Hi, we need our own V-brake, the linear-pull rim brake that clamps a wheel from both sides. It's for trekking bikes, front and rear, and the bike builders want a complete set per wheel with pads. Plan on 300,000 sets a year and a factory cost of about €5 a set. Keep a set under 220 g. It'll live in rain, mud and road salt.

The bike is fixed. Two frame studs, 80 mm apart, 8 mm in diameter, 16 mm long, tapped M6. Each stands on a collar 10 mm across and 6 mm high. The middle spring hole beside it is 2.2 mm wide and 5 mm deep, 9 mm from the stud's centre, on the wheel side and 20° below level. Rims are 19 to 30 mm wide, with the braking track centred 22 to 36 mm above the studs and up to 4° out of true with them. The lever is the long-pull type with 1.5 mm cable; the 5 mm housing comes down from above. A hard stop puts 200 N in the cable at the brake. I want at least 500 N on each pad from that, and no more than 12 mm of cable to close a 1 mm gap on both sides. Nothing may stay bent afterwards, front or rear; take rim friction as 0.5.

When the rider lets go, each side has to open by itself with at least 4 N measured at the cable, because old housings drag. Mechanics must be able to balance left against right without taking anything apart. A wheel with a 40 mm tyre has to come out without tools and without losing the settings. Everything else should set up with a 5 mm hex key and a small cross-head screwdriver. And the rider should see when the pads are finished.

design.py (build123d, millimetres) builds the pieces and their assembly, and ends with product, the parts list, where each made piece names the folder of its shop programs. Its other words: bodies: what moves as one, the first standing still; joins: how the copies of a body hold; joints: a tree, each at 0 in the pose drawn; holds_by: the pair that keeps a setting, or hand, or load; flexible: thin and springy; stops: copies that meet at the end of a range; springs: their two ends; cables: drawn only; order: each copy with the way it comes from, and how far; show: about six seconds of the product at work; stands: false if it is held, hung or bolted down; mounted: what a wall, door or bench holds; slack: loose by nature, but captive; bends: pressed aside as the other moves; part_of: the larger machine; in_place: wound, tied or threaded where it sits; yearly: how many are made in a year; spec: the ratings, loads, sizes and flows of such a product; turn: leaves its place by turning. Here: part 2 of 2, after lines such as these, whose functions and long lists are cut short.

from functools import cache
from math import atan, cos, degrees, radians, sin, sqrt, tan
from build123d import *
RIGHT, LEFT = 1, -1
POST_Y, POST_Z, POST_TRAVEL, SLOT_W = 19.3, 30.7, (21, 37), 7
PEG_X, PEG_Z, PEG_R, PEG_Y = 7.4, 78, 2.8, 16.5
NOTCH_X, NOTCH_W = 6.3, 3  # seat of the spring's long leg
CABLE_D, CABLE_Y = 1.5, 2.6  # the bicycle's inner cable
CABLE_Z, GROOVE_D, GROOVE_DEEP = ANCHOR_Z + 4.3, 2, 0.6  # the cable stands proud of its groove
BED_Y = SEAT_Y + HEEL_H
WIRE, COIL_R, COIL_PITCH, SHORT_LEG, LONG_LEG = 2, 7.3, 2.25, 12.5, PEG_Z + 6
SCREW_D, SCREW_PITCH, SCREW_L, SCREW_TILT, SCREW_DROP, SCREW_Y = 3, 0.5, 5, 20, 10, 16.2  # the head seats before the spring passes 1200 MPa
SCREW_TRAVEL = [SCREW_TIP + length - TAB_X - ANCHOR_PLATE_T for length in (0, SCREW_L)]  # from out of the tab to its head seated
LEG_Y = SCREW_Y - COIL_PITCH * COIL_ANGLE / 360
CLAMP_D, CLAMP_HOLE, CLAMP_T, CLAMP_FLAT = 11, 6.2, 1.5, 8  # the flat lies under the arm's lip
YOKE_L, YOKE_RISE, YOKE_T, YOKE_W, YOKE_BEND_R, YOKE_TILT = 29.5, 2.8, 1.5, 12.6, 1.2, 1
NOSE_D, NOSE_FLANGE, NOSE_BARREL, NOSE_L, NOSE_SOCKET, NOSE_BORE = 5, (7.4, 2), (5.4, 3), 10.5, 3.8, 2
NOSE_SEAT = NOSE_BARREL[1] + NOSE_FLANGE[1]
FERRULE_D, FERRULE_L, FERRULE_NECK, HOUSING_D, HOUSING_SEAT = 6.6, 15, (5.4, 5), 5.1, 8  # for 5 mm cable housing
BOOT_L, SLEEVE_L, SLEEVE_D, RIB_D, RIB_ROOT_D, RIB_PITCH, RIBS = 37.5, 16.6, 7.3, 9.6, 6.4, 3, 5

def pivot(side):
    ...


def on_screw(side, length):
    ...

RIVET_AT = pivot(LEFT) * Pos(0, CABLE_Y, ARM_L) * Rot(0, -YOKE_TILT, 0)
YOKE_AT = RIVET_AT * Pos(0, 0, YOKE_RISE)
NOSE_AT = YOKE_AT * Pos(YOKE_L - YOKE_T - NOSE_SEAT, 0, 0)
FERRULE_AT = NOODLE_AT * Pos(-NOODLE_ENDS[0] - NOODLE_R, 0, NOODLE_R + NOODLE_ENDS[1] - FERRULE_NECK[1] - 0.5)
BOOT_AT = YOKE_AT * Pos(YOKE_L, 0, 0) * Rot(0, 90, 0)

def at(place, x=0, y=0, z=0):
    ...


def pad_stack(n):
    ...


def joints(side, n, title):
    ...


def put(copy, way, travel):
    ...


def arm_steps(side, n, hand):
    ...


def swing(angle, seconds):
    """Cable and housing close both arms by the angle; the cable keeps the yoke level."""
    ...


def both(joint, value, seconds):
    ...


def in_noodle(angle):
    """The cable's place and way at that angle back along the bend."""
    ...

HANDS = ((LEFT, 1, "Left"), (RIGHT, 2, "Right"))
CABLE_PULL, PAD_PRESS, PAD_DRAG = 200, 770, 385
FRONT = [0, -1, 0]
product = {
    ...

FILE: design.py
    "bodies": {
        "frame": [],
        "left arm": ["Left arm-1", "Bush-1"],
        "right arm": ["Right arm-1", "Bush-2", "Clamp washer-1", "Anchor bolt-1"],
        "left pad": pad_stack(1),
        "right pad": pad_stack(2),
        "left nut": ["Pad nut-1"],
        "right nut": ["Pad nut-2"],
        "left screw": ["Centring screw-1"],
        "right screw": ["Centring screw-2"],
        "yoke": ["Yoke-1", "Rivet-1"],
        "noodle": ["Nose-1", "Noodle-1", "Liner-1", "Ferrule-1", "Boot-1"],
    },

    "joins": [
        *[join for _, n, hand in HANDS for join in (
            [f"Bush-{n}", f"{hand} arm-1", "press"], [f"Anchor pin-{n}", f"{hand} anchor plate-1", "stake"], [f"Pad post-{n}", f"Pad collar-{n}", "press"],
            *[[f"Pad-{n}", f"{insert}-{n}", "overmould"] for insert in ("Backing plate", "Pad post", "Pad collar")])],
        # The dents of the crimps are left out
        ["Rivet-1", "Yoke-1", "stake"], ["Nose-1", "Noodle-1", "crimp"], ["Ferrule-1", "Noodle-1", "crimp"], ["Boot-1", "Nose-1", "press"],
    ],
    "joints": [
        *joints(*HANDS[0]), *joints(*HANDS[1]),
        # The yoke hangs loose in the eye, so that it lines up with the cable in both planes
        {"name": "yoke", "type": "hinge", "on": "left arm", "moves": "yoke", "at": at(RIVET_AT), "axis": FRONT, "slack": True},
        # The bicycle's cable housing holds the noodle up; with the boot off it draws back 6 mm and lifts out of the yoke
        # The eye is no hard stop: the nose cocks in its hole and the tube rides on to a cheek at 55 degrees
        {"name": "noodle", "type": "hinge", "on": "yoke", "moves": "noodle", "at": at(YOKE_AT, YOKE_L), "axis": list(Plane(BOOT_AT).z_dir), "range": [-33, 41], "holds_by": "hand"},
    ],
    "stops": [{"joint": f"{hand.lower()} pad.slide", "at": z - POST_Z, "between": [f"Pad post-{n}", f"{hand} arm-1"]} for _, n, hand in HANDS for z in POST_TRAVEL]
    + [{"joint": f"{hand.lower()} centring", "at": 360 * SCREW_TRAVEL[1] / SCREW_PITCH, "between": [f"Centring screw-{n}", f"{hand} anchor plate-1"]}
       for _, n, hand in HANDS]
    + [{"joint": f"{hand.lower()} nut", "at": 0, "between": [f"Pad nut-{n}", f"Thin ring-{n}"]} for _, n, hand in HANDS],
    # The short leg bears on the screw's tip, which shifts it but doesn't turn it
    "springs": [{"copy": f"{hand} spring-1", "from": ["frame", at(on_screw(s, -WIRE / 2))],
                 "to": [f"{hand.lower()} arm", at(pivot(s), s * (NOTCH_X - WIRE / 2), LEG_Y, PEG_Z)]} for s, _, hand in HANDS],
    "bends": [["Boot-1", "Right arm-1"], ["Boot-1", "Clamp washer-1"], ["Boot-1", "Anchor bolt-1"],
              *[[f"{hand} spring-1", f"Centring screw-{n}"] for _, n, hand in HANDS]],
    # The bicycle's inner cable, from the ferrule to the clamp
    # Under the clamp washer it is squeezed 0.4 flatter
    "cables": [{"d": CABLE_D, "finish": "#55585c steel", "through": [
        ["noodle", at(FERRULE_AT, z=FERRULE_L), [0, 0, -1]], *map(in_noodle, (90, 45, 0)), ["noodle", at(BOOT_AT, z=SLEEVE_L), [1, 0, 0]],
        *[["right arm", at(pivot(RIGHT), x, BED_Y + GROOVE_DEEP - CABLE_D / 2, CABLE_Z), [1, 0, 0]] for x in (-CLAMP_D / 2, CLAMP_D / 2)]]}],
    "order": [
        *arm_steps(*HANDS[0]),
        put("Yoke-1", [1, 0, 0], 15), put("Rivet-1", FRONT, 20),
        {"group": "noodle", "steps": [{"put": ["Noodle-1"]}, {"put": ["Liner-1"], "in_place": "threaded"},
                                      put("Nose-1", [1, 0, 0], 10), put("Ferrule-1", [0, 0, 1], 10)]},
        {"put": ["@noodle"], "turn": {"at": at(NOSE_AT, NOSE_SEAT, 0, NOSE_FLANGE[0] / 2), "axis": [0, 1, 0], "angle": 7},
         "path": [[-8.5, 0, 0.9], [0, 0, 20]]},
        put("Boot-1", [1, 0, 0], 10),
        *arm_steps(*HANDS[1]),
        put("Clamp washer-1", FRONT, 10), put("Anchor bolt-1", FRONT, 15),
        {"put": ["Mounting washer-1", "Mounting washer-2"], "from": FRONT, "travel": 10},
        {"put": ["Mounting bolt-1", "Mounting bolt-2"], "from": FRONT, "travel": 25},
    ],
    "show": [swing(2.5, 0.7), swing(0, 0.6), swing(2.5, 0.7), swing(-16, 1),
             both("nut", 360, 0.4), both("pad.slide", -6, 0.6), both("pad.slide", 0, 0.6), both("nut", 0, 0.4), swing(2.5, 0.9), swing(0, 0.6)],
    "spec": {"grams": 161,
             "loads": [{"on": "Anchor bolt-1", "newtons": CABLE_PULL, "way": [-1, 0, 0]}, {"on": "Nose-1", "newtons": CABLE_PULL, "way": [1, 0, 0]},
                       *[{"on": f"Pad-{n}", "newtons": PAD_PRESS, "way": [s, 0, 0]} for s, n, _ in HANDS],
                       *[{"on": f"Pad-{n}", "newtons": PAD_DRAG, "way": [0, s, 0]} for s, n, _ in HANDS]]},
}
